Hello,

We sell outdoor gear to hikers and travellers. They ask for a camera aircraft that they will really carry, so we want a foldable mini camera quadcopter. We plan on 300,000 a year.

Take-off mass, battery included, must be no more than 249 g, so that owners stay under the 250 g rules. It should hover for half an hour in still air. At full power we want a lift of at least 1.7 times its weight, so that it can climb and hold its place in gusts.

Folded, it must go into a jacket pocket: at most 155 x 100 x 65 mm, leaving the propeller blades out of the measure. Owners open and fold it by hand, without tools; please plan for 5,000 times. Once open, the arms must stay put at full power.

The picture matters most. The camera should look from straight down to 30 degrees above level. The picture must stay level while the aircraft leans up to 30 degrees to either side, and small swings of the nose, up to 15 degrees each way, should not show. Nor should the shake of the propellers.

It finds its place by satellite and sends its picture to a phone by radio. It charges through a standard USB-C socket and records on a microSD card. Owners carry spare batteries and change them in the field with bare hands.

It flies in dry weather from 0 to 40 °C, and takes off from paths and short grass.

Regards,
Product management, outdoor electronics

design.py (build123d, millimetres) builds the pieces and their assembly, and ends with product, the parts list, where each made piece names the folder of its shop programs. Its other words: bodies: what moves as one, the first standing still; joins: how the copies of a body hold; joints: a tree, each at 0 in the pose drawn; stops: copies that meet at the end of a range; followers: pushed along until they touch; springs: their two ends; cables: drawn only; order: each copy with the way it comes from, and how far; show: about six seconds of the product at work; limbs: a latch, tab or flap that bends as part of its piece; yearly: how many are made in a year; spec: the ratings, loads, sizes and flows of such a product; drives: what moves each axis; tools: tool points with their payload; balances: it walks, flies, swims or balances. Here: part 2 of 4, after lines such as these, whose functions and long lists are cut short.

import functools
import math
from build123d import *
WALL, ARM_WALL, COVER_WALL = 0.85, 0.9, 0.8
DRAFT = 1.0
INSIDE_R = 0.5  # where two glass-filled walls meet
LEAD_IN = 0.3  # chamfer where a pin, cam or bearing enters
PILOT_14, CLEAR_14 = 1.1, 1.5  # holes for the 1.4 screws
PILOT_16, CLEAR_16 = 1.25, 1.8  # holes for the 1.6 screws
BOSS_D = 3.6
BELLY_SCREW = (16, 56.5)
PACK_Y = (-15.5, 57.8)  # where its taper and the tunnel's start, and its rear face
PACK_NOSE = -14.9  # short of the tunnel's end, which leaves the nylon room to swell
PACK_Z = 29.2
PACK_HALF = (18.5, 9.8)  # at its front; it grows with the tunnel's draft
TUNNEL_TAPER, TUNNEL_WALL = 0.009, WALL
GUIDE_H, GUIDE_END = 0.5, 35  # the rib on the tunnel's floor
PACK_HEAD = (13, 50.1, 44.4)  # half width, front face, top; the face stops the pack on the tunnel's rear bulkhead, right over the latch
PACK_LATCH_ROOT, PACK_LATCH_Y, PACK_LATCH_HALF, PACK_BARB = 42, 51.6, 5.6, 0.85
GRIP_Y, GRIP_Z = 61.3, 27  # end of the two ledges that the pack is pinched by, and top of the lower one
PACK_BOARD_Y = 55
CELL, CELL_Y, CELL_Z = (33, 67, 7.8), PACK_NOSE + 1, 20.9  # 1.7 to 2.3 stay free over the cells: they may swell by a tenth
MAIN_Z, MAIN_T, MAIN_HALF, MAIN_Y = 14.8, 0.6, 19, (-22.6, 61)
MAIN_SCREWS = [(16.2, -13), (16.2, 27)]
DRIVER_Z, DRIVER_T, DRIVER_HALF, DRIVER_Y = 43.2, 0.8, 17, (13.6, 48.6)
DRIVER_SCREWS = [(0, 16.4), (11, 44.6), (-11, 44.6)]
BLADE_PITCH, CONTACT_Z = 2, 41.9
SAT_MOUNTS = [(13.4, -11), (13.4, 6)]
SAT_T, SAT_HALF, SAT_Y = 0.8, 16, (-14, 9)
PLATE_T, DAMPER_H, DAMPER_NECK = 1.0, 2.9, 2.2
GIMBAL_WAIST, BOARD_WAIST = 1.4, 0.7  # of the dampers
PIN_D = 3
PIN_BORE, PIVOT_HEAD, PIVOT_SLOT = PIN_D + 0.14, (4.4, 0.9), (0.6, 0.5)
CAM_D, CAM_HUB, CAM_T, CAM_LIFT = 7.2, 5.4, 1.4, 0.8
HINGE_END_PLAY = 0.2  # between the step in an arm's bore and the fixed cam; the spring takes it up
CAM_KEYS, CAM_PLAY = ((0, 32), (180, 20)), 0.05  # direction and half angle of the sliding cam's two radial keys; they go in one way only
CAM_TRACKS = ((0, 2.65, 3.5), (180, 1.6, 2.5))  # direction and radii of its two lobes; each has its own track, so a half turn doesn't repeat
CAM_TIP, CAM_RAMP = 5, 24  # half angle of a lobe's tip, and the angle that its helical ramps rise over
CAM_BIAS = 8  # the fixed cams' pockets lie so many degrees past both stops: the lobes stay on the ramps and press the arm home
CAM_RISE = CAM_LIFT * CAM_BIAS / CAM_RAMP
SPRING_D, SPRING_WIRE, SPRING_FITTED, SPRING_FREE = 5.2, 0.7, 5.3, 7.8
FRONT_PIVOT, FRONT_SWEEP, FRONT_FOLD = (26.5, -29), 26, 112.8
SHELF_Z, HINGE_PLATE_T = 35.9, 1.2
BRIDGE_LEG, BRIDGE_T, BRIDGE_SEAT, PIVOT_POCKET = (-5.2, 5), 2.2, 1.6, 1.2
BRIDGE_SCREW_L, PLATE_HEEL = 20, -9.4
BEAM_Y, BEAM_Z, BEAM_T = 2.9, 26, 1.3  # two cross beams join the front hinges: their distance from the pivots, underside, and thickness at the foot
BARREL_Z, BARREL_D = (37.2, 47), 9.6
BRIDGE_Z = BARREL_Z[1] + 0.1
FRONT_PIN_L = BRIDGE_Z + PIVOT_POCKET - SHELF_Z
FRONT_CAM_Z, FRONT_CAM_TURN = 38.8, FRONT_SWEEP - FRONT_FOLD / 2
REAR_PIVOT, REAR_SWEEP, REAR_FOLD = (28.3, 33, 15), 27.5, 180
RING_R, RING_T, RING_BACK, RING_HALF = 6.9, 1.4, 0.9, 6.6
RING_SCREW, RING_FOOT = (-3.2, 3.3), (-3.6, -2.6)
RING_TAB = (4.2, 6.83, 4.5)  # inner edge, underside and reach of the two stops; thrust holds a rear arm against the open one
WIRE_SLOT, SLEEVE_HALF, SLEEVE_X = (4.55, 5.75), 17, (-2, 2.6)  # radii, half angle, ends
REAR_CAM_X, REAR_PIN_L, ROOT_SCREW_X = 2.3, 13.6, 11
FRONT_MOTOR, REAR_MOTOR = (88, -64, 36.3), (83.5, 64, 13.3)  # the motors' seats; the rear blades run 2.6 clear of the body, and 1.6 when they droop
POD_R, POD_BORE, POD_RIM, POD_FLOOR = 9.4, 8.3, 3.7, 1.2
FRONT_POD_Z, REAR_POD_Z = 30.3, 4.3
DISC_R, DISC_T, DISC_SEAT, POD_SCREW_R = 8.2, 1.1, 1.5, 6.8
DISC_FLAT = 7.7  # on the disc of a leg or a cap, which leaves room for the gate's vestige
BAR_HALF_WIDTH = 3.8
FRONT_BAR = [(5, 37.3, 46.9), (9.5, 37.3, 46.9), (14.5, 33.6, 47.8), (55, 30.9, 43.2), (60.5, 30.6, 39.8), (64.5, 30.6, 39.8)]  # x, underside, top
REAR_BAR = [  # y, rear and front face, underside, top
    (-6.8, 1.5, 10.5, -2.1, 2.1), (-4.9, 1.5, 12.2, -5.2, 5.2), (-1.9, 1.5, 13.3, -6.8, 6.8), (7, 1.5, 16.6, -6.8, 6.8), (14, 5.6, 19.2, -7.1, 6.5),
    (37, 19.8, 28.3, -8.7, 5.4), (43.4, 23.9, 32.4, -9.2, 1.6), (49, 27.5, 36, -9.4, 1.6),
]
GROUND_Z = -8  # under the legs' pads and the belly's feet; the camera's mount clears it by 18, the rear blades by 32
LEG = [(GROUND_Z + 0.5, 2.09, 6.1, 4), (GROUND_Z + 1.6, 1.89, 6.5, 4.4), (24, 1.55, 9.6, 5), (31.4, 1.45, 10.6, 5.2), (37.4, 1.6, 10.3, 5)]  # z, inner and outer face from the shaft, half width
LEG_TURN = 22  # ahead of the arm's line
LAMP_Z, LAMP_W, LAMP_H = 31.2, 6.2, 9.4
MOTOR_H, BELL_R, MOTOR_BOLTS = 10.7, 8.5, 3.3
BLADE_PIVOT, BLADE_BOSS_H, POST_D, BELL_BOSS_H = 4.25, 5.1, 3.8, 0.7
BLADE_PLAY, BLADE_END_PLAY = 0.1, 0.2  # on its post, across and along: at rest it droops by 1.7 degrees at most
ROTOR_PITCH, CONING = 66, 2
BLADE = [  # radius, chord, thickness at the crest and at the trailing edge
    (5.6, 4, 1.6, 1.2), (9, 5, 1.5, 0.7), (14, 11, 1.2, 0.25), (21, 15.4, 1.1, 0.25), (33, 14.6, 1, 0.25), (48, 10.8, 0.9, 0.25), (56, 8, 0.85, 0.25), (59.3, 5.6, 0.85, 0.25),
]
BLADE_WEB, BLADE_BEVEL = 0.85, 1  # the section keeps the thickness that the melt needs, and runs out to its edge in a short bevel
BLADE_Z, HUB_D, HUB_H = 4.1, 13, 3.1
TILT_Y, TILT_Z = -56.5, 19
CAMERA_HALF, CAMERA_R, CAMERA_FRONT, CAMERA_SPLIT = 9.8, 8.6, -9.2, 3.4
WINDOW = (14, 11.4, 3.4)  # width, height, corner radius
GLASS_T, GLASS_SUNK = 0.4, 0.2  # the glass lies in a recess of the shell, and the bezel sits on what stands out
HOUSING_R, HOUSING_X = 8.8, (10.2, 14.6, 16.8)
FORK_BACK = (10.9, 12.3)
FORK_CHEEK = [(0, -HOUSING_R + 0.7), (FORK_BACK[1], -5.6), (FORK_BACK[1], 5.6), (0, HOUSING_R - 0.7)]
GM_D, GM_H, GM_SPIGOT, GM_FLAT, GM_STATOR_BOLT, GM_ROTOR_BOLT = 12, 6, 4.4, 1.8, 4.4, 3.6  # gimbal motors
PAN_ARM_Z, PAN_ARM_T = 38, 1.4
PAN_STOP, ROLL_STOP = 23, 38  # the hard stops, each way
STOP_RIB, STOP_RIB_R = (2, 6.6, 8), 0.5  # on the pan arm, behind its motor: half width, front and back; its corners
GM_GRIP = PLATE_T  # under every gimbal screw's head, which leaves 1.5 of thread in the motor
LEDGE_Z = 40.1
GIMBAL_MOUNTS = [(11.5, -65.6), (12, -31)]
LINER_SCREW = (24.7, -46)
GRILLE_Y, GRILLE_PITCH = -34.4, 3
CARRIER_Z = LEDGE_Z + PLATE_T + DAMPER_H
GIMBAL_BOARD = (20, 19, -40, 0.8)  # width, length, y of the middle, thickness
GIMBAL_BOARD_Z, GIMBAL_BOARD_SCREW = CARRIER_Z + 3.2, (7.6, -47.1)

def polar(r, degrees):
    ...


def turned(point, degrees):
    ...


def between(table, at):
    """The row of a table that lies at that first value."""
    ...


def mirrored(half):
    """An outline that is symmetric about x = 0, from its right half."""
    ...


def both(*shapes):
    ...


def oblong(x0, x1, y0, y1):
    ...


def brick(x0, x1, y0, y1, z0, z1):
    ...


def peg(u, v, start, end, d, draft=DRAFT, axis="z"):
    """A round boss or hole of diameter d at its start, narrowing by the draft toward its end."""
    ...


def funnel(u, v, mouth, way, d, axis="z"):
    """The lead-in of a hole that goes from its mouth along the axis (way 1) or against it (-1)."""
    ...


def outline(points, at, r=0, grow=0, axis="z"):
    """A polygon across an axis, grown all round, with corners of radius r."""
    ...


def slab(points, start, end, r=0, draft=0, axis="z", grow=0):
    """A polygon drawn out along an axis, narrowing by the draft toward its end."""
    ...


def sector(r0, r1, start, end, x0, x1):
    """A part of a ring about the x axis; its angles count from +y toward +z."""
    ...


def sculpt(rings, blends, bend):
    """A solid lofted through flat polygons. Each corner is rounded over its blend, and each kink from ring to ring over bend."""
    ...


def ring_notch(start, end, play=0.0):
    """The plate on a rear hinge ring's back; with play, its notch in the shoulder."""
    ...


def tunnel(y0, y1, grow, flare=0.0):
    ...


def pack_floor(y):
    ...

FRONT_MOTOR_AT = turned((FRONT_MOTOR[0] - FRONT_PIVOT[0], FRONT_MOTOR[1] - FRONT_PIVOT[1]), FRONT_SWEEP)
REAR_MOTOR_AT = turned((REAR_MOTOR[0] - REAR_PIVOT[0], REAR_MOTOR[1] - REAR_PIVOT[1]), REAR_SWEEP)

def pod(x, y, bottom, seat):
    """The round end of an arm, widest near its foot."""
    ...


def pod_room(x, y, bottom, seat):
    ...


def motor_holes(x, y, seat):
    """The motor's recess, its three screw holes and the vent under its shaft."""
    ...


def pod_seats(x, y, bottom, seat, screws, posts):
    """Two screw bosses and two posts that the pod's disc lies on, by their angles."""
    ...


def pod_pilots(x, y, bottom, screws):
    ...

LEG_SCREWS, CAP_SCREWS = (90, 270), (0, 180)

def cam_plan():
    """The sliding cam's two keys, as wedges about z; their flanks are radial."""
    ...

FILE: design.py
def cam_bore(mouth, land, end):
    """A barrel's bore along z: wide where it runs on the fixed cam, with two keyways where the sliding cam and its spring lie, and then the pivot's."""
    step, floor = land + HINGE_END_PLAY, land + CAM_RISE + CAM_T + SPRING_FITTED
    wide, hub = peg(0, 0, land - 0.5, floor, CAM_D + 0.2, 0.6), CAM_HUB + 0.3
    keyways = [wide & slab(key, land - 0.5, floor, 0, 0.6, grow=CAM_PLAY + 0.02) for key in cam_plan()]
    mouths = [wide & slab(key, step - 0.05, step + LEAD_IN, 0, 45, grow=LEAD_IN + 0.05) for key in cam_plan()]
    return [peg(0, 0, mouth - 1, step, CAM_D + 0.2, 0), peg(0, 0, land - 0.5, floor, hub, 0.6), funnel(0, 0, step, 1, hub), *keyways, *mouths, peg(0, 0, land, end, PIN_BORE, 0), funnel(0, 0, floor, 1, PIN_BORE)]


def front_section(x, bottom, top):
    y0, y1 = FRONT_MOTOR_AT[1] - BAR_HALF_WIDTH, FRONT_MOTOR_AT[1] + BAR_HALF_WIDTH
    return [(x, y0 + 1.5, bottom), (x, y1 - 0.1, bottom), (x, y1 - 0.3, top), (x, y0 + 1.9, top), (x, y0 + 0.2, top - 1.9), (x, y0, bottom + 1.4)]


@functools.cache
def front_arm_skin():
    mx, my = FRONT_MOTOR_AT
    bar = sculpt([front_section(*row) for row in FRONT_BAR], (0.6, 0.6, 0.6, 0.6, 0.6, 0.6), 1.2)
    root = slab([(-1, -4.4), (6.6, my - 3.3), (9, my - 3.3), (9, -1.2), (5.6, 0.6), (2.4, 3.6), (-1, 3)], BARREL_Z[0] + 0.2, BARREL_Z[1] - 0.2, 0.8, 0.6)
    return bar.fuse(peg(0, 0, *BARREL_Z, BARREL_D, 0.6), root, pod(mx, my, FRONT_POD_Z, FRONT_MOTOR[2]))


def front_channel(start=7.4, gap=0.0):
    """The wire channel, open to the rear."""
    my, rings = FRONT_MOTOR_AT[1], []
    for x in (start + gap, *(row[0] for row in FRONT_BAR[1:-1] if row[0] > start), FRONT_MOTOR_AT[0] - 5.6 - gap):
        _, bottom, top = between(FRONT_BAR, x)
        under, over = (ARM_WALL + gap + 0.25 * steep for steep in (x < 15, not 10 < x < 50))  # more where the bar slopes
        bottom, top, floor = bottom + under, top - over, my - BAR_HALF_WIDTH + 1.05
        rings.append(outline([(floor + 0.9, bottom + 0.08), (8, bottom - 0.15), (8, top + 0.15), (floor + 1.4, top - 0.08), (floor, top - 1.6), (floor, bottom + 1)], x, 2 * INSIDE_R, axis="x"))
    return Solid.make_loft(rings, ruled=True)


FRONT_COVER_Y = FRONT_MOTOR_AT[1] + BAR_HALF_WIDTH - 1.15


@functools.cache
def make_front_arm_left():
    mx, my = FRONT_MOTOR_AT
    with BuildPart() as arm:
        add(front_arm_skin())
        add([front_channel(), pod_room(mx, my, FRONT_POD_Z, FRONT_MOTOR[2]), *motor_holes(mx, my, FRONT_MOTOR[2])], mode=Mode.SUBTRACT)
        # posts that seat the channel cover, and the seats of the leg
        add([peg(x, between(FRONT_BAR, x)[2] - 4.2, my - 3, FRONT_COVER_Y, 1.7, DRAFT, "y") for x in (19, 35, 51)])
        screws = [a - LEG_TURN for a in LEG_SCREWS]
        add(pod_seats(mx, my, FRONT_POD_Z, FRONT_MOTOR[2], screws, (120, 295)))
        add(pod_pilots(mx, my, FRONT_POD_Z, screws), mode=Mode.SUBTRACT)
        # hinge bore, and the three-cornered pockets over and under the root
        add([Rot(0, 0, FRONT_CAM_TURN) * room for room in cam_bore(BARREL_Z[0], FRONT_CAM_Z, BARREL_Z[1] + 1)], mode=Mode.SUBTRACT)
        add([slab([(5.2, -5.6), (11.5, -5.8), (5.2, -1.2)], 46.7, 49, 0.5), slab([(5.2, -5.6), (9.4, -5.8), (5.2, -1.2)], 37.55, 35, 0.5)], mode=Mode.SUBTRACT)
    return arm.part


def handed(part):
    with BuildPart() as other:
        add(part)
        mirror(about=Plane.XZ, mode=Mode.REPLACE)
    return other.part


def make_front_arm_right():
    return handed(make_front_arm_left())


@functools.cache
def make_front_arm_cover_left():
    with BuildPart() as cover:
        add(front_channel(14.6, 0.05) & brick(0, 70, FRONT_COVER_Y, 9, 20, 50))
        add(front_arm_skin(), mode=Mode.INTERSECT)
        add(peg(*FRONT_MOTOR_AT, FRONT_POD_Z, FRONT_MOTOR[2] + POD_RIM, 2 * POD_BORE, 0), mode=Mode.SUBTRACT)
    return cover.part


def make_front_arm_cover_right():
    return handed(make_front_arm_cover_left())


def rear_section(y, x0, x1, bottom, top):
    return [(x0 + 0.1, y, bottom), (x1 - 1.7, y, bottom), (x1, y, bottom + 1.5), (x1 - 0.2, y, top - 1.1), (x1 - 1.3, y, top), (x0 + 0.3, y, top)]


REAR_SEAT, REAR_POD = REAR_MOTOR[2] - REAR_PIVOT[2], REAR_POD_Z - REAR_PIVOT[2]
REAR_CHANNEL_END = REAR_MOTOR_AT[1] - 5.2


@functools.cache
def rear_arm_skin():
    return sculpt([rear_section(*row) for row in REAR_BAR], [0.6] * 6, 2).fuse(pod(*REAR_MOTOR_AT, REAR_POD, REAR_SEAT))


def rear_channel(start=4.7, gap=0.0, cover=False):
    """The wire channel, open toward the hinge; or only its mouth, which the cover fills."""
    rings = []
    for y in (start + gap, *(row[0] for row in REAR_BAR[:-1] if row[0] > start), REAR_CHANNEL_END - gap):
        _, x0, x1, bottom, top = between(REAR_BAR, y)
        bottom, top, floor = bottom + ARM_WALL + gap + max(0, 7 - y), top - ARM_WALL - gap - max(0, 7 - y), x1 - 1.2
        if cover:
            rings.append([(x0 - 1, y, bottom - 0.05), (x0 + 1.3, y, bottom), (x0 + 1.3, y, top), (x0 - 1, y, top + 0.05)])
        else:
            rings.append([(x0 - 4, y, bottom - 0.1), (floor - 1, y, bottom + 0.1), (floor, y, bottom + 1), (floor, y, top - 0.8), (floor - 0.7, y, top - 0.1), (x0 - 4, y, top + 0.1)])
    return Solid.make_loft([Wire.make_polygon(r) for r in rings], ruled=True)


@functools.cache
def make_rear_arm_left():
    mx, my = REAR_MOTOR_AT
    with BuildPart() as arm:
        add(rear_arm_skin())
        add([rear_channel(), pod_room(mx, my, REAR_POD, REAR_SEAT), *motor_holes(mx, my, REAR_SEAT)], mode=Mode.SUBTRACT)
        # posts that seat the channel cover, and the seats of the pod cap
        add([peg(y, row[4] - 3.6, row[2] - 0.6, row[1] + 1.85, 1.7, DRAFT, "x") for y, row in ((y, between(REAR_BAR, y)) for y in (17, 33))])
        add(pod_seats(mx, my, REAR_POD, REAR_SEAT, CAP_SCREWS, (90, 300)))
        add(pod_pilots(mx, my, REAR_POD, CAP_SCREWS), mode=Mode.SUBTRACT)
        # hinge bore, whose floor sets the pivot's depth, the groove that leads the wires round it, and the cross screw's hole
        add([Rot(0, 90, 90) * room for room in cam_bore(RING_T, REAR_CAM_X, REAR_PIN_L - RING_BACK)], mode=Mode.SUBTRACT)
        add(Solid.revolve(Face(outline([(1, WIRE_SLOT[0]), (9, WIRE_SLOT[0] + 0.1), (9, WIRE_SLOT[1] - 0.1), (1, WIRE_SLOT[1])], 0)), 250, Axis.X).rotate(Axis.X, -30), mode=Mode.SUBTRACT)
        add([peg(ROOT_SCREW_X, 0, -4.2, -8, 3.4, 0), peg(ROOT_SCREW_X, 0, -5, 0, CLEAR_16, 0)], mode=Mode.SUBTRACT)
    return arm.part


def make_rear_arm_right():
    return handed(make_rear_arm_left())


@functools.cache
def make_rear_arm_cover_left():
    with BuildPart() as cover:
        add(rear_channel(8, 0.06, cover=True))
        add(rear_arm_skin(), mode=Mode.INTERSECT)
    return cover.part


def make_rear_arm_cover_right():
    return handed(make_rear_arm_cover_left())


def pod_disc(vent_x, screws, rim):
    """The disc that closes a pod from below, with a raised rim round its vent. It unscrews to bare the motor's screws."""
    with BuildPart() as disc:
        Cylinder(DISC_R, DISC_T, align=(Align.CENTER, Align.CENTER, Align.MAX))
        add([peg(*polar(POD_SCREW_R, a), 1, -2, CLEAR_14, 0) for a in screws], mode=Mode.SUBTRACT)
        with BuildSketch(Plane.XY.offset(-DISC_T)):
            with Locations((vent_x, 0)):
                SlotOverall(9.4, 5.4, rotation=90)
        extrude(amount=-rim, taper=20)
        with BuildSketch():
            with Locations((vent_x, 0)):
                SlotOverall(6.2, 2.2, rotation=90)
        extrude(amount=-3, mode=Mode.SUBTRACT)
    return disc.part


def make_pod_cap():
    with BuildPart() as cap:
        add(pod_disc(-1.5, CAP_SCREWS, 1.3))
        add(brick(-DISC_R, DISC_R, DISC_FLAT, POD_R, -DISC_T - 1, 1), mode=Mode.SUBTRACT)
    return cap.part


LEG_ROOM = [(GROUND_Z + 2.2, 2.79, 5.7, 3.5), (24, 2.45, 8.65, 4.1), (39, 2.3, 8.85, 4.25)]
PAD_X, DISC_Z = 4.05, FRONT_POD_Z + DISC_SEAT


def leg_shape(rows, inner_r, outer_r):
    return sculpt([[(x, y, z) for x, y in oblong(inner, outer, -half, half)] for z, inner, outer, half in rows], (inner_r, outer_r, outer_r, inner_r), 3)


def make_front_leg():
    """Drawn about the motor's shaft, +x outward: it closes the pod, and carries the lamp on a boss that lies against the pod's wall."""
    wall = [(DISC_R, FRONT_POD_Z), (POD_R - 0.45, FRONT_POD_Z), (POD_R + 0.03, FRONT_POD_Z + 0.77), (POD_R + 0.12, 40), (0, 40), (0, DISC_Z), (DISC_R, DISC_Z)]
    with BuildPart() as leg:
        add(leg_shape(LEG, 1.6, 2.6))
        add(Solid.revolve(Face(outline(wall, 0, axis="y")), 360, Axis.Z).rotate(Axis.Z, 180), mode=Mode.SUBTRACT)
        add(pod_disc(-3, LEG_SCREWS, 0.5).translate((0, 0, DISC_Z)))
        add(brick(-POD_R, -DISC_FLAT, -DISC_R, DISC_R, FRONT_POD_Z - 1, DISC_Z + 1), mode=Mode.SUBTRACT)
        add(leg_shape(LEG_ROOM, 0.8, 2.2), mode=Mode.SUBTRACT)
        add(slab(oblong(-LAMP_W / 2, LAMP_W / 2, LAMP_Z - LAMP_H / 2, LAMP_Z + LAMP_H / 2), 8, 14, 1.2, axis="x", grow=0.06), mode=Mode.SUBTRACT)
        add(slab(oblong(PAD_X - 1.15, PAD_X + 1.15, -3.05, 3.05), GROUND_Z, GROUND_Z + 1, 1), mode=Mode.SUBTRACT)
    return leg.part


def make_lamp_lens():
    """Seen along z: a plug for the leg's window under a domed face."""
    with BuildPart() as lens:
        with BuildSketch():
            RectangleRounded(LAMP_W, LAMP_H, 1.2)
        extrude(amount=1.6)
        fillet(lens.edges().group_by(Axis.Z)[-1], 0.7)
    return lens.part


def make_foot_pad():
    with BuildPart() as pad:
        with BuildSketch():
            RectangleRounded(2.2, 6, 1)
        extrude(amount=1)
    return pad.part


# ================================================================ hinges
def cam_lobes(grow=0.0):
    """The lobes of a sliding cam, with their roots on z = 0; grown, they are the pockets of a fixed cam. Each ramp is ruled by radial lines."""
    lobes = []
    for at, inner, outer in CAM_TRACKS:
        rows = ((0.1, CAM_TIP + CAM_RAMP * (1 + 0.1 / CAM_LIFT)), (-CAM_LIFT, CAM_TIP))
        ramps = Solid.make_loft([outline([polar(r, at + s * half) for r, s in ((1, -1), (5, -1), (5, 1), (1, 1))], z) for z, half in rows], ruled=True)
        lobes.append(ramps & peg(0, 0, -1, 1, 2 * (outer + grow), 0).cut(peg(0, 0, -2, 2, 2 * (inner - grow), 0)))
    return lobes


def cam_pockets(fold):
    """One pair holds the arm open, the other folded."""
    return [lobe.rotate(Axis.Z, s * (fold / 2 + CAM_BIAS)) for s in (-1, 1) for lobe in cam_lobes(0.12)]


def make_hinge_cam():
    with BuildPart() as cam:
        Cylinder(CAM_HUB / 2, CAM_T, align=(Align.CENTER, Align.CENTER, Align.MIN))
        add([slab(key, 0, CAM_T) & peg(0, 0, 0, CAM_T, CAM_D - 0.1, 0) for key in cam_plan()] + cam_lobes())
        add([peg(0, 0, -1, 2, PIN_BORE, 0), funnel(0, 0, CAM_T, -1, PIN_BORE - 0.2)], mode=Mode.SUBTRACT)
    return cam.part


def make_hinge_spring():  # the coil is drawn as its envelope
    with BuildPart() as spring:
        with BuildSketch():
            Circle(SPRING_D / 2)
            Circle(SPRING_D / 2 - SPRING_WIRE, mode=Mode.SUBTRACT)
        extrude(amount=SPRING_FITTED)
    return spring.part


def hinge_outline():
    """The plan of the front hinge's plate and bridge, about the pivot."""
    x, y = BRIDGE_LEG
    return [(x - 1.7, -y - 1.7), (x + 1.9, -y - 1.7), (2.4, -1.5), (2.4, 1.5), (x + 1.9, y + 1.7), (x - 1.7, y + 1.7)]


def make_front_hinge_plate():
    """The fixed cam of a front hinge. Its heel lies on the frame's cross beams, and a tapered lug drops between them."""
    land, half = FRONT_CAM_Z - SHELF_Z, BEAM_Y + 0.5
    with BuildPart() as plate:
        add([slab(hinge_outline(), 0, HINGE_PLATE_T, 1.5), slab(oblong(PLATE_HEEL, BRIDGE_LEG[0], -half, half), 0, HINGE_PLATE_T, 0.6)])
        add(slab(oblong(PLATE_HEEL, PLATE_HEEL + 1, 0.55 - BEAM_Y, BEAM_Y - 0.55), 0, -1, draft=12))
        Cylinder(CAM_D / 2, land, align=(Align.CENTER, Align.CENTER, Align.MIN))
        add([Pos(0, 0, land) * pocket for pocket in cam_pockets(FRONT_FOLD)], mode=Mode.SUBTRACT)
        add([peg(0, 0, -1, 5, PIN_BORE, 0), funnel(0, 0, 0, 1, PIN_BORE), slab(oblong(PLATE_HEEL + 1, BRIDGE_LEG[0] - 1.2, -2, 2), -1, 2, 0.6)], mode=Mode.SUBTRACT)
        add([peg(BRIDGE_LEG[0], s * BRIDGE_LEG[1], -1, 2, CLEAR_16, 0) for s in (-1, 1)], mode=Mode.SUBTRACT)
    return plate.part


def make_hinge_bridge():
    """The ribbed plate over a front arm's barrel, on two legs; screwed on the pivot's end, it keeps arm, spring, cam and plate together as one unit."""
    x, y = BRIDGE_LEG
    high = BRIDGE_Z - SHELF_Z - HINGE_PLATE_T
    with BuildPart() as bridge:
        add(slab(hinge_outline(), 0, BRIDGE_T, 1.5))
        add([slab([(x - 0.7, s * 0.4), (-3.2, s * 0.4), (-3.2, s * 1.9), (x - 0.7, s * 2.3)], 1.3, 3, 0.4) for s in (-1, 1)], mode=Mode.SUBTRACT)
        add([peg(x, s * y, 0, -high, BOSS_D - 0.1, 0.6) for s in (-1, 1)])
        add([peg(0, 0, -1, PIVOT_POCKET, PIN_BORE, 0), funnel(0, 0, 0, 1, PIN_BORE), peg(0, 0, 0, 3, CLEAR_16, 0), *(peg(x, s * y, BRIDGE_SEAT + 0.1, -high - 0.1, CLEAR_16 + 0.15, 0.6) for s in (-1, 1))], mode=Mode.SUBTRACT)
        add([slab(oblong(x - 4, x + 1.65, s * (y - 1.65), s * (y + 4)), BRIDGE_SEAT, 3, 1.6) for s in (-1, 1)], mode=Mode.SUBTRACT)
    return bridge.part


def make_rear_hinge_ring():
    """The dark ring of a rear hinge, about x: fixed cam, wire slot, two stops over the arm, and a foot for two screws."""
    with BuildPart() as ring:
        add([peg(0, 0, 0, RING_T, 2 * RING_R, 0, "x"), peg(0, 0, 0, REAR_CAM_X, CAM_D, 0, "x")])
        add(ring_notch(-RING_BACK, 0))
        inner, under, reach = RING_TAB
        add([slab(oblong(s * inner, s * RING_HALF, under, under + 1.2), 0, reach, draft=0.5, axis="x") for s in (-1, 1)])
        add(slab([(-0.6, -5.3), (-0.6, 5.3), (RING_SCREW[0] - 1.5, 4.9), (RING_SCREW[0] - 1.5, -4.9)], *RING_FOOT, 0.6))
        add(sector(WIRE_SLOT[0] - 0.15, WIRE_SLOT[1] + 0.15, -SLEEVE_HALF - 3, 183 + SLEEVE_HALF, -2, 3), mode=Mode.SUBTRACT)
        add([Location((REAR_CAM_X, 0, 0), (0, 90, 0)) * pocket for pocket in cam_pockets(REAR_FOLD)], mode=Mode.SUBTRACT)
        add(sector(CAM_D / 2 + 0.3, RING_R - 0.8, 206, 334, 0.7, 3), mode=Mode.SUBTRACT)
        add(peg(0, 0, -2, 0, 2 * RING_R - 1.4, DRAFT, "x").cut(peg(0, 0, 0, -3, PIVOT_HEAD[0] + 0.6, DRAFT, "x"), brick(-3, 1, -7, 7, -8, RING_FOOT[1] + 0.8)), mode=Mode.SUBTRACT)  # its back is cored
        add([peg(0, 0, -2, 4, PIN_BORE, 0, "x"), funnel(0, 0, -RING_BACK, 1, PIN_BORE - 0.2, "x"), *(peg(RING_SCREW[0], s * RING_SCREW[1], -5, -1, CLEAR_14, 0) for s in (-1, 1))], mode=Mode.SUBTRACT)
    return ring.part


def make_wire_sleeve():
    """Shrunk flat over a rear motor's three wires; it turns with the arm and slides in the ring's slot in their place."""
    with BuildPart() as sleeve:
        add(sector(WIRE_SLOT[0] + 0.05, WIRE_SLOT[1] - 0.05, 180 - SLEEVE_HALF, 180 + SLEEVE_HALF, *SLEEVE_X))
        add(sector(WIRE_SLOT[0] + 0.18, WIRE_SLOT[1] - 0.16, 181.5 - SLEEVE_HALF, 178.5 + SLEEVE_HALF, -3, 4), mode=Mode.SUBTRACT)
    return sleeve.part


PIVOT_HOLE_Z = -ROOT_SCREW_X - RING_BACK
PIVOT_POINT, PIVOT_TAP, PIVOT_DRILL, TAP_DRILL_16, PIVOT_SINK = LEAD_IN, 2.7, 3.4, 1.25, 2


def pivot_profile(length):
    """A headed pin, as (r, z); the shank points to -z."""
    (head_d, head_h), r = PIVOT_HEAD, PIN_D / 2
    return [(0, head_h), (head_d / 2, head_h), (head_d / 2, 0), (r, 0), (r, PIVOT_POINT - length), (r - PIVOT_POINT, -length), (0, -length)]


def slotted_pin(length):
    """The slot in its head lies along x."""
    with BuildPart() as pin:
        with BuildSketch(Plane.XZ):
            Polygon(*pivot_profile(length), align=None)
        revolve(axis=Axis.Z)
        with Locations((0, 0, PIVOT_HEAD[1])):
            Box(2 * PIVOT_HEAD[0], PIVOT_SLOT[0], 2 * PIVOT_SLOT[1], mode=Mode.SUBTRACT)
    return pin.part


def make_front_pivot():
    """Its end is tapped M1.6 for the screw that holds the bridge down; a blade in its slot holds it meanwhile."""
    with BuildPart() as pin:
        add(slotted_pin(FRONT_PIN_L))
        with BuildSketch(Plane.XZ):
            Polygon(*((d / 2, z - FRONT_PIN_L) for d, z in ((0, 0), (1.6, 0), (1.6, PIVOT_TAP), (TAP_DRILL_16, PIVOT_TAP), (TAP_DRILL_16, PIVOT_DRILL), (0, PIVOT_DRILL + 0.3 * TAP_DRILL_16))), align=None)
        revolve(axis=Axis.Z, mode=Mode.SUBTRACT)
    return pin.part


def make_rear_pivot():
    """It has a countersunk M1.6 cross hole for the screw in the arm's root; the slot is in line with it, and a blade in the slot sets it."""
    with BuildPart() as pin:
        add(slotted_pin(REAR_PIN_L))
        add([peg(0, PIVOT_HOLE_Z, -3, 3, 1.6, 0, "x"), peg(0, PIVOT_HOLE_Z, PIN_D / 2, PIN_D / 2 - 0.5, PIVOT_SINK, 45, "x")], mode=Mode.SUBTRACT)
    return pin.part


# ================================================================ rotors
def blade_section(r, chord, thick, edge):
    """Leading edge, crest, start of the bevel and trailing edge on the aerofoil's mean line at a radius, as (y, z), and the thickness at each; the leading edge is toward +y."""
    pitch = math.degrees(math.atan(ROTOR_PITCH / (2 * math.pi * r))) * min(1, max(r - 5.6, 0) / 14)
    z = min(BLADE_Z, BLADE_Z - (9 - r) * 0.05) + (r - 9) * math.tan(math.radians(CONING)) * (r > 9)
    nose, crest, tail = (0.45 * chord, -0.025 * chord), (0.15 * chord, 0.035 * chord), (-0.55 * chord, -0.025 * chord)
    line = [(y, z + rise) for y, rise in (turned(p, pitch) for p in (nose, crest, between([tail, crest], tail[0] + BLADE_BEVEL), tail))]
    web = max(BLADE_WEB, edge + 0.2)
    return line, (web - 0.1, thick, web, edge)


@functools.cache
def make_blade_ccw():
    rings = []
    for row in BLADE:
        stations = list(zip(*blade_section(*row)))
        rings.append([(row[0] - BLADE_PIVOT, y, z + s * t / 2) for s in (1, -1) for (y, z), t in stations[::s]])
    with BuildPart() as blade:
        add(sculpt(rings, (0.5, 6, 0.5, 0.1, 0.1, 0.5, 6, 0.5), 6))
        add(peg(0, 0, BLADE_BOSS_H, 0, POST_D + 2, 0.6))
        add(peg(0, 0, -1, 7, POST_D + BLADE_PLAY, 0), mode=Mode.SUBTRACT)
    return blade.part


def make_blade_cw():
    return handed(make_blade_ccw())


# The blades hang loose on their posts; in flight 20 to 50 N of centrifugal force holds each one straight.
HUB_POST_H = BLADE_BOSS_H + BLADE_END_PLAY
HUB_SCREW_Z = HUB_POST_H + 1.2


def make_hub_cap():
    """The dome over the blade roots; the blades swing on its two posts."""
    with BuildPart() as cap:
        with BuildSketch(Plane.XZ):
            with BuildLine():
                Polyline((1, HUB_POST_H + HUB_H), (0, HUB_POST_H + HUB_H), (0, HUB_POST_H), (HUB_D / 2, HUB_POST_H), (HUB_D / 2 - 0.1, HUB_POST_H + 0.9))
                RadiusArc((HUB_D / 2 - 0.1, HUB_POST_H + 0.9), (1, HUB_POST_H + HUB_H), -8.5)
            make_face()
        revolve(axis=Axis.Z)
        add(both(peg(BLADE_PIVOT, 0, HUB_POST_H, BELL_BOSS_H, POST_D, 0.5)))
        add(both(peg(BLADE_PIVOT, 0, -1, 9, 2.1, 0), peg(BLADE_PIVOT, 0, HUB_SCREW_Z, 10, 3.3, 0)), mode=Mode.SUBTRACT)
        add(slab(oblong(-1.5, 1.5, -4, 4), HUB_POST_H, HUB_POST_H + 1.4, 1.4, DRAFT), mode=Mode.SUBTRACT)
    return cap.part


# The rotor motor is a bought outrunner, 9 teeth under 12 poles, drawn part by part from its seat
BEARINGS_Z = (1.4, 6.5)
STATOR_BORE, STATOR_HUB, STATOR_D, STATOR_Z, TOOTH_W, TEETH = 5.2, 7, 13.9, (5, 8), 1.4, 9
FLUX_RING_T, FLUX_RING_Z, MAGNET_T = 0.9, (4, 9.1), 0.5


def make_motor_base():
    with BuildPart() as base:
        Cylinder(4.9, 2.2, align=(Align.CENTER, Align.CENTER, Align.MIN))
        Cylinder(STATOR_BORE / 2, 8.5, align=(Align.CENTER, Align.CENTER, Align.MIN))
        add([peg(0, 0, -1, BEARINGS_Z[0] + 2, 4, 0), peg(0, 0, BEARINGS_Z[1], 9, 4, 0), peg(0, 0, 0, 9, 3.2, 0)], mode=Mode.SUBTRACT)
        with PolarLocations(MOTOR_BOLTS, 3, 60):
            Cylinder(0.7, 4.4, mode=Mode.SUBTRACT)
    return base.part


def on_each_tooth(*shapes):
    return [shape.rotate(Axis.Z, 360 / TEETH * k) for k in range(TEETH) for shape in shapes]


@functools.cache
def make_motor_stator():
    """Nine teeth round a hub, stacked from insulated electrical steel."""
    with BuildPart() as stator:
        add(peg(0, 0, *STATOR_Z, STATOR_HUB, 0))
        tooth = brick(STATOR_BORE / 2 + 0.4, STATOR_D / 2 - 0.4, -TOOTH_W / 2, TOOTH_W / 2, *STATOR_Z)
        shoe = sector(STATOR_D / 2 - 0.6, STATOR_D / 2, -16, 16, *STATOR_Z).rotate(Axis.Y, -90).rotate(Axis.Z, -90)
        add(on_each_tooth(tooth, shoe))
        add(peg(0, 0, 0, MOTOR_H, STATOR_BORE, 0), mode=Mode.SUBTRACT)
    return stator.part


def make_motor_winding():
    """19 turns of 0.25 wire on each tooth, in star; the links from coil to coil lie in a ring beneath."""
    low, high = STATOR_Z
    with BuildPart() as winding:
        with BuildSketch(Plane.XY.offset(low - 0.6)):
            Circle(STATOR_HUB / 2 + 0.6)
            Circle(STATOR_HUB / 2 - 0.1, mode=Mode.SUBTRACT)
        extrude(amount=0.5)
        add(on_each_tooth(slab(oblong(-1.3, 1.3, low - 0.7, high + 0.7), STATOR_HUB / 2 + 0.2, STATOR_D / 2 - 0.8, 0.9, axis="x")))
        add(make_motor_stator(), mode=Mode.SUBTRACT)
    return winding.part


def make_motor_bearing():
    """681X: 1.5 x 4 x 2."""
    with BuildPart() as bearing:
        with BuildSketch():
            Circle(2)
            Circle(0.77, mode=Mode.SUBTRACT)
        extrude(amount=2)
    return bearing.part

def make_motor_bell():
    """The bell's top with its four spokes, two tapped bosses, its shaft and the clip under the lower bearing."""
    with BuildPart() as bell:
        with BuildSketch(Plane.XZ):
            Polygon((0, 0.5), (0.75, 0.5), (0.75, 0.9), (1.4, 0.9), (1.4, 1.35), (0.75, 1.35), (0.75, 8.55), (1.3, 8.55), (1.3, FLUX_RING_Z[1]), (BELL_R, FLUX_RING_Z[1]), (BELL_R, MOTOR_H - 0.5), (BELL_R - 0.5, MOTOR_H), (0, MOTOR_H), align=None)
        revolve(axis=Axis.Z)
        with BuildSketch(Plane.XY.offset(9)) as windows:
            Circle(BELL_R - 1.3)
            Circle(2.9, mode=Mode.SUBTRACT)
            Rectangle(20, 4.2, mode=Mode.SUBTRACT)
            Rectangle(1.6, 20, mode=Mode.SUBTRACT)
            fillet(windows.vertices(), 0.5)
        extrude(amount=3, mode=Mode.SUBTRACT)
        add(both(peg(BLADE_PIVOT, 0, MOTOR_H, MOTOR_H + BELL_BOSS_H, POST_D - 0.1, 0)))
        add(both(peg(BLADE_PIVOT, 0, 9, 12, 2, 0)), mode=Mode.SUBTRACT)
    return bell.part


def make_motor_flux_ring():
    """The bell's skirt of plated low-carbon steel, which closes the field behind the magnets."""
    with BuildPart() as ring:
        with BuildSketch(Plane.XY.offset(FLUX_RING_Z[0])):
            Circle(BELL_R)
            Circle(BELL_R - FLUX_RING_T, mode=Mode.SUBTRACT)
        extrude(amount=FLUX_RING_Z[1] - FLUX_RING_Z[0])
    return ring.part


def make_motor_magnets():
    back = BELL_R - FLUX_RING_T
    with BuildPart() as magnets:
        with BuildSketch(Plane.XY.offset(4.6)):
            Circle(back)
            Circle(back - MAGNET_T, mode=Mode.SUBTRACT)
            with PolarLocations(back - MAGNET_T, 12):
                Rectangle(0.7, 0.7, mode=Mode.SUBTRACT)
        extrude(amount=3.8)
    return magnets.part


# ================================================================ gimbal and camera
def liner_plan():
    return mirrored([(15.2, -68.8), (19.4, -64.6), (21.3, -52), (21.3, -40.5), (17.6, GRILLE_Y + 0.9)])


def make_bay_liner():
    """The black lining of the gimbal's bay: walls, the grille behind the camera, and a ledge for the dampers."""
    top, (front, rear) = LEDGE_Z + PLATE_T, GIMBAL_MOUNTS
    with BuildPart() as liner:
        add(slab(liner_plan(), top, 11, 2.5, -0.5, grow=-0.25))
        add(slab(liner_plan(), LEDGE_Z, 10, 2.5, -0.5, grow=-1.2), mode=Mode.SUBTRACT)
        # the walls end just over the frame's floor
        add(slab([(-75, 36.9), (-65, 36.9), (-52, 31.4), (GRILLE_Y - 0.5, 31.4), (GRILLE_Y - 0.5, 0), (-75, 0)], -30, 30, axis="x"), mode=Mode.SUBTRACT)
        add(both(slab([(16.8, 31.4), (16, 10), (30, 10), (30, 31.4)], -40, -30, axis="y")), mode=Mode.SUBTRACT)
        add([slab([(x - 0.9, 9), (x + 0.9, 9), (x + 0.65, 27), (x - 0.65, 27)], -37, -31, axis="y") for x in (GRILLE_PITCH * (k - 4.5) for k in range(10))], mode=Mode.SUBTRACT)
        # ears for the screws and the rear dampers, and the opening for the pan motor
        add(both(slab(oblong(20, LINER_SCREW[0] + 2.3, LINER_SCREW[1] - 2.4, LINER_SCREW[1] + 2.4), LEDGE_Z, top, 1.5), slab(oblong(rear[0] - 2.9, rear[0] + 2.9, GRILLE_Y - 1, rear[1] + 2.9), LEDGE_Z, top, 2)))
        add(slab(mirrored([(7.6, -65), (17.4, -59), (18.4, -41), (15, GRILLE_Y - 1.2)]), LEDGE_Z - 1, top + 1, 2), mode=Mode.SUBTRACT)
        add(both(peg(*LINER_SCREW, 39, 42, CLEAR_16, 0), *(peg(x, y, LEDGE_Z - 0.5, 42, DAMPER_NECK, 0) for x, y in GIMBAL_MOUNTS)), mode=Mode.SUBTRACT)
    return liner.part


def waisted_post(waist):
    """A post of 30 Shore A silicone with a neck and a head at each end; z = 0 is its lower shoulder."""
    neck = DAMPER_NECK / 2
    half = [(0, -PLATE_T - 0.9), (neck + 0.1, -PLATE_T - 0.9), (neck + 0.5, -PLATE_T - 0.3), (neck + 0.5, -PLATE_T), (neck, -PLATE_T), (neck, 0), (1.9, 0), (1.9, 0.35), (waist / 2, 0.7)]
    with BuildPart() as damper:
        with BuildSketch(Plane.XZ):
            Polygon(*half, *((r, DAMPER_H - z) for r, z in half[::-1]), align=None)
        revolve(axis=Axis.Z)
    return damper.part


def make_damper():
    """Four carry the gimbal's 18 g at about 65 Hz, well under the rotors' 155."""
    return waisted_post(GIMBAL_WAIST)


def make_board_damper():
    """Four carry the satellite board's 4.7 g, at about 65 Hz too."""
    return waisted_post(BOARD_WAIST)


def make_gimbal_carrier():
    """The cross that stands on the dampers; the pan motor is screwed under it and the gimbal's board on top. Its window's sides stop the pan arm's rib."""
    (fx, fy), (rx, ry) = GIMBAL_MOUNTS
    aside, behind = turned((STOP_RIB[0] - STOP_RIB_R, STOP_RIB[2] - STOP_RIB_R), -PAN_STOP)
    half = aside + STOP_RIB_R - GM_H * math.tan(math.radians(DRAFT))
    plan = mirrored([(4.5, -63.6), (fx - 2, fy - 2.6), (fx + 2.6, fy - 2.6), (fx + 2.6, fy + 1.8), (8, -58), (10, -49), (10, -37), (rx + 2.6, ry - 2.2), (rx + 2.6, ry + 2.6), (rx - 2.2, ry + 2.6), (5, -34)])
    with BuildPart() as carrier:
        add(slab(plan, 0, PLATE_T, 1.8))
        add(both(peg(*GIMBAL_BOARD_SCREW, GIMBAL_BOARD_Z - CARRIER_Z, 0.5, 3, -DRAFT), brick(8.6, 9.6, -46.5, -38.5, 0.5, GIMBAL_BOARD_Z - CARRIER_Z)))
        add(slab(oblong(-2.5, 2.5, -35.2, -34.3), GIMBAL_BOARD_Z - CARRIER_Z, 0.5, draft=-DRAFT))  # takes the push on the flex's socket
        add([peg(0, TILT_Y, -1, 2, 4, 0), slab(oblong(-half, half, TILT_Y + behind - 1.2, -37), -1, 2, 1)], mode=Mode.SUBTRACT)
        add(both(peg(GM_STATOR_BOLT, TILT_Y, -1, 2, CLEAR_14, 0), peg(*GIMBAL_BOARD_SCREW, -1, 4, PILOT_14, 0), *(peg(x, y, -1, 2, DAMPER_NECK, 0) for x, y in GIMBAL_MOUNTS)), mode=Mode.SUBTRACT)
    return carrier.part


def spigot(length, grow=0.0):
    """The flatted spigot of a gimbal motor's rotor, along +z, with a chamfered end; the flat faces +y. Grown, it is its socket."""
    stub = (peg(0, 0, -0.5 * bool(grow), length, GM_SPIGOT + 2 * grow, 0) & brick(-5, 5, -5, GM_FLAT + grow, -1, length + 1)).solid()
    return stub if grow else stub.chamfer(LEAD_IN, None, stub.edges().group_by(Axis.Z)[-1])


# The gimbal's links and motors are drawn about the point where its three axes meet.
PAN_FACE = Location((0, 0, PAN_ARM_Z - TILT_Z), (0, 180, 0))
ROLL_FACE = Location((0, FORK_BACK[1], 0), (90, 0, 0))
TILT_FACE = Location(Plane((CAMERA_HALF, 0, 0), x_dir=(0, 0, 1), z_dir=(-1, 0, 0)))
PAN_ARM_Y, SPIGOT_PLAY = FORK_BACK[1] + GM_H, 0.06
HEAD_SLOT = oblong(-GM_ROTOR_BOLT - 1.25, GM_ROTOR_BOLT + 1.25, -1.25, 1.25)  # sinks the heads of a rotor's two screws


def make_pan_arm():
    top, back, clear = PAN_ARM_Z - TILT_Z, PAN_ARM_Y + 1.2, FORK_BACK[1] + 0.8
    cheek = [(0, 0), (clear, 0), between([FORK_CHEEK[3], FORK_CHEEK[2]], clear), FORK_CHEEK[3]]
    with BuildPart() as arm:
        add(slab(oblong(-6.3, 6.3, -6.3, back + 6), top - PAN_ARM_T, top, 6) & brick(-9, 9, -9, back, 0, 30))
        add(slab(oblong(-6.3, 6.3, -6.3, top + 7), PAN_ARM_Y, back, 6, axis="y") & slab([(PAN_ARM_Y - 1, -7), (back + 1, -7), (back + 1, top), (PAN_ARM_Y - 1, top)], -9, 9, axis="x"))
        add(slab([(PAN_ARM_Y + 0.5, 6.2), (PAN_ARM_Y, 6.2), (PAN_ARM_Y - 0.15, top - 1), (PAN_ARM_Y + 0.5, top - 1)], -6.3, 6.3, axis="x"))
        # the gussets reach down to where the fork's cheeks stop on them, and the rib up into the carrier's window
        gusset = slab([(PAN_ARM_Y + 0.3, 8), (PAN_ARM_Y + 0.3, top - 1), (PAN_ARM_Y - 9, top - 1), (FORK_BACK[0], 10.5), (clear, 10.5)], 4, 7, axis="x")
        add(both(gusset & slab(oblong(5.2, 6.3, 0, back), top - PAN_ARM_T, 7, draft=0.6)))
        add(both(slab(cheek, 0, HOUSING_X[1], axis="x").rotate(Axis.Y, -ROLL_STOP)), mode=Mode.SUBTRACT)
        add(slab(oblong(-STOP_RIB[0], *STOP_RIB), top, CARRIER_Z + PLATE_T - TILT_Z, STOP_RIB_R, DRAFT))
        add([PAN_FACE * spigot(3, SPIGOT_PLAY), peg(0, 0, PAN_ARM_Y - 1, back + 1, 3, 0, "y")], mode=Mode.SUBTRACT)
        add([slab(HEAD_SLOT, top - 3, top - GM_GRIP, 1.1), *both(peg(GM_STATOR_BOLT, 0, PAN_ARM_Y + GM_GRIP, back + 1, 2.4, 0, "y"))], mode=Mode.SUBTRACT)
        add(both(peg(GM_ROTOR_BOLT, 0, top - 3, top + 1, CLEAR_14, 0), peg(GM_STATOR_BOLT, 0, PAN_ARM_Y - 1, back + 1, CLEAR_14, 0, "y")), mode=Mode.SUBTRACT)
    return arm.part


TILT_BEARING, TILT_RACE = (4, 7, 2), 6.2  # MR74
LEAD_NOTCH = 2.6


def make_gimbal_fork():
    """Two round housings on cheeks that join behind the camera: the tilt motor lies in the port one, a bearing in the other."""
    inner, outer, _ = HOUSING_X
    with BuildPart() as fork:
        cheek = slab(FORK_CHEEK, inner - 1, inner + 2.2, axis="x")
        add(both(peg(0, 0, inner - 1, outer, 2 * HOUSING_R, DRAFT, "x"), cheek))
        add(slab([(FORK_BACK[0] - 1, -5.9), (FORK_BACK[1], -5.6), (FORK_BACK[1], 5.6), (FORK_BACK[0] - 1, 5.9)], -inner, inner, axis="x"))
        add(slab(mirrored([(inner + 0.1, -10), (inner - 0.1, FORK_BACK[0] - 1.2), (inner - 1.3, FORK_BACK[0])]), -12, 12), mode=Mode.SUBTRACT)
        # the housings' rooms, the bearing's seat and the notches for the leads
        add([peg(0, 0, outer + 0.1, inner - 2, 2 * HOUSING_R - 2.2, DRAFT, "x"), peg(0, 0, -outer - 0.1, -inner - 1, 2 * HOUSING_R - 2.2, DRAFT, "x")], mode=Mode.SUBTRACT)
        seat = -inner - 0.5 - TILT_BEARING[2]
        add(peg(0, 0, -inner - 0.5, seat, TILT_BEARING[1] + 2, DRAFT, "x"))
        add([peg(0, 0, -inner - 0.9, -outer, TILT_BEARING[1] + 0.1, 0, "x"), peg(0, 0, -inner + 1, -outer, TILT_RACE, 0, "x"), funnel(0, 0, seat, 1, TILT_BEARING[1] + 0.1, "x")], mode=Mode.SUBTRACT)
        add(both(brick(inner + 2.3, outer + 1, 5, 10, -LEAD_NOTCH / 2, LEAD_NOTCH / 2)), mode=Mode.SUBTRACT)
        add([ROLL_FACE * spigot(3, SPIGOT_PLAY), slab(HEAD_SLOT, 9, FORK_BACK[1] - GM_GRIP, 1.1, axis="y"), *both(peg(GM_ROTOR_BOLT, 0, 9, 14, CLEAR_14, 0, "y"))], mode=Mode.SUBTRACT)
    return fork.part


def make_fork_cap():
    """Seen along z, from the housing's rim; the tilt motor's back is bonded into the port one."""
    high, floor, bore = HOUSING_X[2] - HOUSING_X[1], CAMERA_HALF + GM_H - HOUSING_X[1], HOUSING_R - 1.15
    with BuildPart() as cap:
        with BuildSketch(Plane.XZ):
            Polygon((0, floor), (GM_D / 2 + 0.05, floor), (GM_D / 2 + 0.05, floor - 0.4), (GM_D / 2 + 0.05 + LEAD_IN, floor - 0.7), (bore - 0.9, floor - 0.7), (bore - 0.9, -0.7), (bore - LEAD_IN, -0.7), (bore, -0.4), (bore, 0),
                    (HOUSING_R - 0.45, 0), (HOUSING_R - 0.2, 0.3), (HOUSING_R - 0.3, high - 1.1), (HOUSING_R - 1.5, high - 0.1), (0, high), align=None)
        revolve(axis=Axis.Z)
        add(brick(-LEAD_NOTCH / 2, LEAD_NOTCH / 2, GM_D / 2, HOUSING_R, -1, 0), mode=Mode.SUBTRACT)  # for the lead
    return cap.part


def camera_rows(wall=0.0):
    """y, half width and half height of the camera's shell, or of the room that lies a wall further in."""
    if wall:
        return [(CAMERA_FRONT + wall + GLASS_SUNK, 7.6, 6.2), (CAMERA_FRONT + 2.3, 9.55 - wall, 8.2 - wall), (CAMERA_SPLIT + 1, CAMERA_HALF - wall, CAMERA_R - wall), (7, 9.6 - wall, 5.3), (7.8, 9.3 - wall, 3.3)]
    return [(CAMERA_FRONT, 8.2, 6.8), (CAMERA_FRONT + 1.8, 9.55, 8.2), (CAMERA_SPLIT + 1, CAMERA_HALF, CAMERA_R), (7.6, 9.6, 6), (8.8, 9.2, 3.6)]


def camera_body(wall=0.0):
    """The camera's shell along y: a rounded face, flat flanks and a back that is round about the tilt axis."""
    return sculpt([[(x, y, z) for x, z in oblong(-w, w, -h, h)] for y, w, h in camera_rows(wall)], [3.4 - wall] * 4, 1.2)


def window(start, end, grow=0.0):
    return slab(oblong(-WINDOW[0] / 2, WINDOW[0] / 2, -WINDOW[1] / 2, WINDOW[1] / 2), start, end, WINDOW[2], axis="y", grow=grow)


MODULE_Y, MODULE_HALF = 1.2, 4.95
ROOF_RAIL, FLANK_RAIL, MOTOR_SEAT_X = (3, 0.5), (3.5, 0.45), CAMERA_HALF - 1.5  # place and half thickness of the camera module's rails


def camera_rail(at, half, flank=False):
    """A rail under the roof at x = at, or on the port flank at z = at. Its roots are rounded into that wall, into the motor's seat and into the face."""
    rows, rings = camera_rows(0.9), []
    face = rows[0][0]
    for y, flare in ((face - 0.05, INSIDE_R), (face + 0.15, 0.15), (face + INSIDE_R, 0), (rows[1][0], 0), (MODULE_Y, 0)):
        draft = (MODULE_Y - y) * math.tan(math.radians(0.6))
        wall, thick = between(rows, y)[2 - flank] + 0.04, half + draft + flare
        inner = min(wall, MOTOR_SEAT_X - draft + 0.02) if flank else wall
        section = [(-thick, MODULE_HALF - draft), (thick, MODULE_HALF - draft), (thick, wall), (thick + 1.1, wall), (thick + 1.1, wall + 0.3), (-thick - 1.1, wall + 0.3), (-thick - 1.1, inner), (-thick, inner)]
        rings.append([(v, y, at + u) if flank else (at + u, y, v) for u, v in section])
    return sculpt(rings, (0.15, 0.15, INSIDE_R, 0.1, 0.1, 0.1, 0.1, INSIDE_R), 0.5)


def make_camera_front():
    with BuildPart() as shell:
        add(camera_body() & brick(-20, 20, -20, CAMERA_SPLIT, -20, 20))
        add(camera_body(0.9), mode=Mode.SUBTRACT)
        # seats of the tilt motor's rotor and of the hollow pivot, and rails for the camera module
        add(both(camera_body(0.4) & slab(oblong(MOTOR_SEAT_X, CAMERA_HALF, -3.1, 3.1), CAMERA_SPLIT - 0.2, -9, draft=-0.6, axis="y"), peg(0, 0, CAMERA_HALF - 0.6, CAMERA_HALF, 6.6, 0, "x")))
        rails = both(camera_rail(*ROOF_RAIL), camera_rail(*FLANK_RAIL, flank=True))
        add(rails + [rail.mirror(Plane.XY) for rail in rails])
        add([window(CAMERA_FRONT - 1, CAMERA_FRONT + 1.4, -1.3), TILT_FACE * spigot(3, SPIGOT_PLAY), peg(0, 0, -CAMERA_HALF - 1, -7, TILT_BEARING[0] + 0.08, 0, "x")], mode=Mode.SUBTRACT)
        add([window(CAMERA_FRONT - 1, CAMERA_FRONT + GLASS_SUNK, 0.06), funnel(0, 0, -CAMERA_HALF, 1, TILT_BEARING[0] + 0.08, "x")], mode=Mode.SUBTRACT)
    return shell.part


def make_camera_back():
    with BuildPart() as shell:
        add(camera_body() & brick(-20, 20, CAMERA_SPLIT, 20, -20, 20))
        add(camera_body(0.9), mode=Mode.SUBTRACT)
        add([slab([(8, -4.6), (9.7, -2.6), (9.7, 2.6), (8, 4.6)], x - 0.45, x + 0.45, axis="x") for x in range(-6, 7, 2)])
        add([camera_body(0.4) & slab([(CAMERA_SPLIT + y, s * z) for y, z in ((-1, 6.7), (-1, 7.55), (0, 7.55), (0, 9), (4, 9), (4, 6.7))], -2.6, 2.6, axis="x") for s in (-1, 1)])
    return shell.part


def make_window_bezel():
    with BuildPart() as bezel:
        add(window(0, -0.9, 0.9))
        add([window(1, -2, -0.2), window(1, GLASS_SUNK - GLASS_T, 0.06)], mode=Mode.SUBTRACT)
    return bezel.part


def make_camera_window():
    with BuildPart() as glass:
        add(window(0, -GLASS_T))
    return glass.part


def make_camera_module():
    """Lens barrel, holder and sensor board, along y."""
    with BuildPart() as module:
        with BuildSketch(Plane.XY):
            Polygon((0, -8.5), (1.3, -8.3), (1.5, -8.7), (2.2, -8.7), (2.4, -8.2), (3.1, -8.2), (3.3, -8.6), (3.9, -8.6), (4.2, -6), (4.2, -2), (0, -2), align=None)
        revolve(axis=Axis.Y)
        add([slab(oblong(-4.9, 4.9, -4.9, 4.9), -3, MODULE_Y, 1, axis="y"), slab(oblong(-6.4, 6.4, -6.4, 6.4), MODULE_Y, MODULE_Y + 0.8, 1, axis="y"), brick(-3, 3, 1.5, 3.2, -2, 2)])
    return module.part


def make_tilt_pivot():
    """A tubular rivet, DIN 7340 A 4 x 0.3 x 5, bonded and not set; it goes over the camera's lead, whose plug, 2.6 x 1, passes lengthwise."""
    with BuildPart() as pivot:
        with BuildSketch(Plane.XZ):
            Polygon((1.7, 0.3), (3, 0.3), (3, 0), (1.98, 0), (1.98, -5), (1.7, -5), align=None)
        revolve(axis=Axis.Z)
    return pivot.part


def bearing_ring(outer, inner):  # the two rings fill the room of balls and shields
    with BuildPart() as ring:
        with BuildSketch():
            Circle(outer / 2)
            Circle(inner / 2, mode=Mode.SUBTRACT)
        extrude(amount=TILT_BEARING[2])
    return ring.part


def make_tilt_bearing_outer():
    return bearing_ring(TILT_BEARING[1], TILT_RACE)


def make_tilt_bearing_inner():
    return bearing_ring(TILT_RACE - 0.1, TILT_BEARING[0])


def make_gimbal_stator():
    """A gimbal motor's back plate with its Hall sensors, bearing tube and windings; z = 0 is the rotor's face."""
    with BuildPart() as stator:
        add([peg(0, 0, -GM_H, -GM_H + 1.5, GM_D, 0), peg(0, 0, -GM_H, -1.55, 4.4, 0), peg(0, 0, -4, -1.9, 9.2, 0)])
        add([peg(0, 0, -7, 0, 2.7, 0), *both(peg(GM_STATOR_BOLT, 0, -7, -GM_H + 1.5, 1.4, 0))], mode=Mode.SUBTRACT)
    return stator.part


def make_gimbal_rotor():
    """Its can with the ring magnet, hollow shaft and spigot."""
    with BuildPart() as rotor:
        add([peg(0, 0, -GM_H + 1.7, 0, GM_D, 0), spigot(1.3)])
        add(peg(0, 0, -7, -1.5, 9.6, 0), mode=Mode.SUBTRACT)
        add(peg(0, 0, -GM_H + 0.1, 0, 2.62, 0))
        add([peg(0, 0, -7, 3, 1.9, 0), *both(peg(GM_ROTOR_BOLT, 0, -1.5, 1, 1.4, 0))], mode=Mode.SUBTRACT)
    return rotor.part


# ================================================================ battery
def pack_body(wall=0.0):
    half, front, top = PACK_HEAD
    head = slab(oblong(-half + wall, half - wall, front + wall, PACK_Y[1] - 0.3 - wall), PACK_Z + 5, top - wall, 2 - wall, DRAFT)
    flanks = [(PACK_HALF[0] - wall + (y - PACK_Y[0]) * TUNNEL_TAPER - 0.01, y) for y in (PACK_NOSE + wall, PACK_Y[1] - wall)]
    drafted = slab(mirrored(flanks), PACK_Z, PACK_Z + 12, draft=0.6).fuse(slab(mirrored(flanks), PACK_Z, PACK_Z - 12, draft=0.6))
    nose = [slab([(PACK_NOSE + y, PACK_Z + s * (PACK_HALF[1] + z)) for y, z in ((-1, -1.6), (1.6, 1), (-1, 1))], -25, 25, axis="x") for s in (-1, 1)]  # lead-in
    return (tunnel(PACK_Y[0] - 1, PACK_Y[1] + 1, -wall) & drafted).cut(*nose).fuse(head)


def pack_half(side):
    return brick(-30, 30, -30, 70, *sorted((PACK_Z, PACK_Z + side * 20)))


PACK_WALL = COVER_WALL
PACK_FLOOR = pack_floor(PACK_LATCH_Y)


def grip_ledge(z, way):
    """A ledge on the pack's rear wall, from its plain face at z, with three beads for the fingertip on the other."""
    face, half = z + way * PACK_WALL, PACK_LATCH_HALF - 0.15
    beads = [slab(oblong(0.5 - half, half - 0.5, y - 0.35, y + 0.35), face, face + way * 0.3, draft=30) for y in (GRIP_Y - 0.5 - 1.1 * k for k in range(3))]
    return [brick(-half, half, PACK_Y[1] - 0.6, GRIP_Y, *sorted((z, face))), *beads]


def guide_groove():
    """Under the pack, for the tunnel's rib; it flares at the nose."""
    rows = ((PACK_NOSE - 1, 1.6), (PACK_NOSE + 3, 0.85), (GUIDE_END + 1, 0.85))
    return Solid.make_loft([outline(oblong(-half, half, 17, pack_floor(y) + GUIDE_H), y, axis="y") for y, half in rows], ruled=True)


def make_battery_tray():
    inside = [pack_floor(y) + PACK_WALL for y in (PACK_LATCH_ROOT - 4, PACK_LATCH_ROOT, PACK_LATCH_Y)]
    with BuildPart() as tray:
        add(pack_body() & pack_half(-1))
        add(pack_body(PACK_WALL), mode=Mode.SUBTRACT)
        # latch: a tongue, thicker at its root, with a square barb under it, which no pull lifts; pinching its ledge toward the lid's frees the barb and gives a grip
        add(slab([(PACK_LATCH_ROOT - 4, inside[0] - 0.1), (PACK_LATCH_ROOT, inside[1] + 0.75), (PACK_LATCH_Y + 1, inside[2] - 0.1)], -PACK_LATCH_HALF - 0.5, PACK_LATCH_HALF + 0.5, axis="x"))
        add([*both(slab(oblong(PACK_LATCH_HALF, PACK_LATCH_HALF + 1.1, PACK_LATCH_ROOT, 62), 15, 30, draft=-0.6)), brick(-PACK_LATCH_HALF - 0.5, PACK_LATCH_HALF + 0.5, PACK_Y[1] - 2, 61, GRIP_Z, 30)], mode=Mode.SUBTRACT)
        add(slab([(PACK_LATCH_Y - 2.4, PACK_FLOOR + 0.3), (PACK_LATCH_Y - 0.5, PACK_FLOOR - PACK_BARB), (PACK_LATCH_Y, PACK_FLOOR - PACK_BARB), (PACK_LATCH_Y, PACK_FLOOR + 0.3)], -3, 3, axis="x"))
        add(grip_ledge(GRIP_Z, -1))
        # rails for the cells, guide groove, grooves for the board, and the tongues that locate the lid
        add([brick(x - w, x + w, PACK_NOSE + 0.7, GUIDE_END + 2, 19.6, CELL_Z) for x, w in ((0, 1.8), (-10, 0.5), (10, 0.5))])
        add(guide_groove(), mode=Mode.SUBTRACT)
        add(both(brick(10.8, 13.8, PACK_BOARD_Y - 0.95, PACK_BOARD_Y - 0.05, 19.2, 22.9), brick(12, 13, PACK_BOARD_Y + 0.85, PACK_Y[1] - 0.5, 19.2, 22.9), brick(12, 13, PACK_BOARD_Y - 0.5, PACK_BOARD_Y + 1, 19.2, PACK_BOARD_PLAN[0][1])))
        add(both(*(slab([(x - 1, 21.2), (x - 0.7, 21.2), (x + 0.4, 24), (x + 0.4, PACK_Z), (x - 0.05, PACK_Z), (x - 0.05, PACK_Z + 1), (x - 0.9, PACK_Z + 1)], y, y + 4, axis="y")
                   for x, y in ((PACK_HALF[0] - PACK_WALL + (y - PACK_Y[0]) * TUNNEL_TAPER, y) for y in (-10, 20, 44)))))
    return tray.part


def make_battery_lid():
    with BuildPart() as lid:
        add(pack_body() & pack_half(1))
        add([pack_body(PACK_WALL), brick(-8.9, 8.9, PACK_HEAD[1] - 0.2, PACK_HEAD[1] + 1.5, CONTACT_Z - 1.5, CONTACT_Z + 1.4)], mode=Mode.SUBTRACT)
        add(grip_ledge(PACK_Z, 1))
    return lid.part


def make_cell():  # its sealed edges and tabs are left off
    with BuildPart() as cell:
        with BuildSketch(Plane.XZ):
            RectangleRounded(CELL[0], CELL[2], 3)
        extrude(amount=-CELL[1])
    return cell.part


def circuit_board(plan, thickness, holes=(), r=1):
    with BuildPart() as board:
        with BuildSketch() as face:
            Polygon(*plan, align=None)
            fillet(face.vertices(), r)
            for x, y, d in holes:
                with Locations((x, y)):
                    Circle(d / 2, mode=Mode.SUBTRACT)
        extrude(amount=thickness)
    return board.part


def pairs(points, d):
    return [(s * x, y, d) for x, y in points for s in (1, -1)]


PACK_BOARD_PLAN = mirrored([(15, 21.4), (15, 36.6), (10.4, 36.6), (10.4, 43.3)])
DRIVER_PLAN, DRIVER_HOLES = oblong(-DRIVER_HALF, DRIVER_HALF, *DRIVER_Y), [(x, y, CLEAR_16) for x, y in DRIVER_SCREWS]
MAIN_PLAN, MAIN_HOLES = oblong(-MAIN_HALF, MAIN_HALF, *MAIN_Y), pairs(MAIN_SCREWS, CLEAR_14 + 0.1) + pairs([BELLY_SCREW], CLEAR_16)
SAT_PLAN, SAT_HOLES = mirrored([(8.5, SAT_Y[0] - 6.5), (8.5, SAT_Y[0]), (SAT_HALF, SAT_Y[0]), (SAT_HALF, SAT_Y[1])]), pairs(SAT_MOUNTS, DAMPER_NECK)
GIMBAL_PLAN, GIMBAL_HOLES = oblong(-GIMBAL_BOARD[0] / 2, GIMBAL_BOARD[0] / 2, GIMBAL_BOARD[2] - GIMBAL_BOARD[1] / 2, GIMBAL_BOARD[2] + GIMBAL_BOARD[1] / 2), pairs([GIMBAL_BOARD_SCREW], CLEAR_14 + 0.1)
LAMP_PLAN = oblong(-3.1, 3.1, -5, 5)
THIN_BOARD = 0.8


def make_battery_board():
    return circuit_board(PACK_BOARD_PLAN, THIN_BOARD)
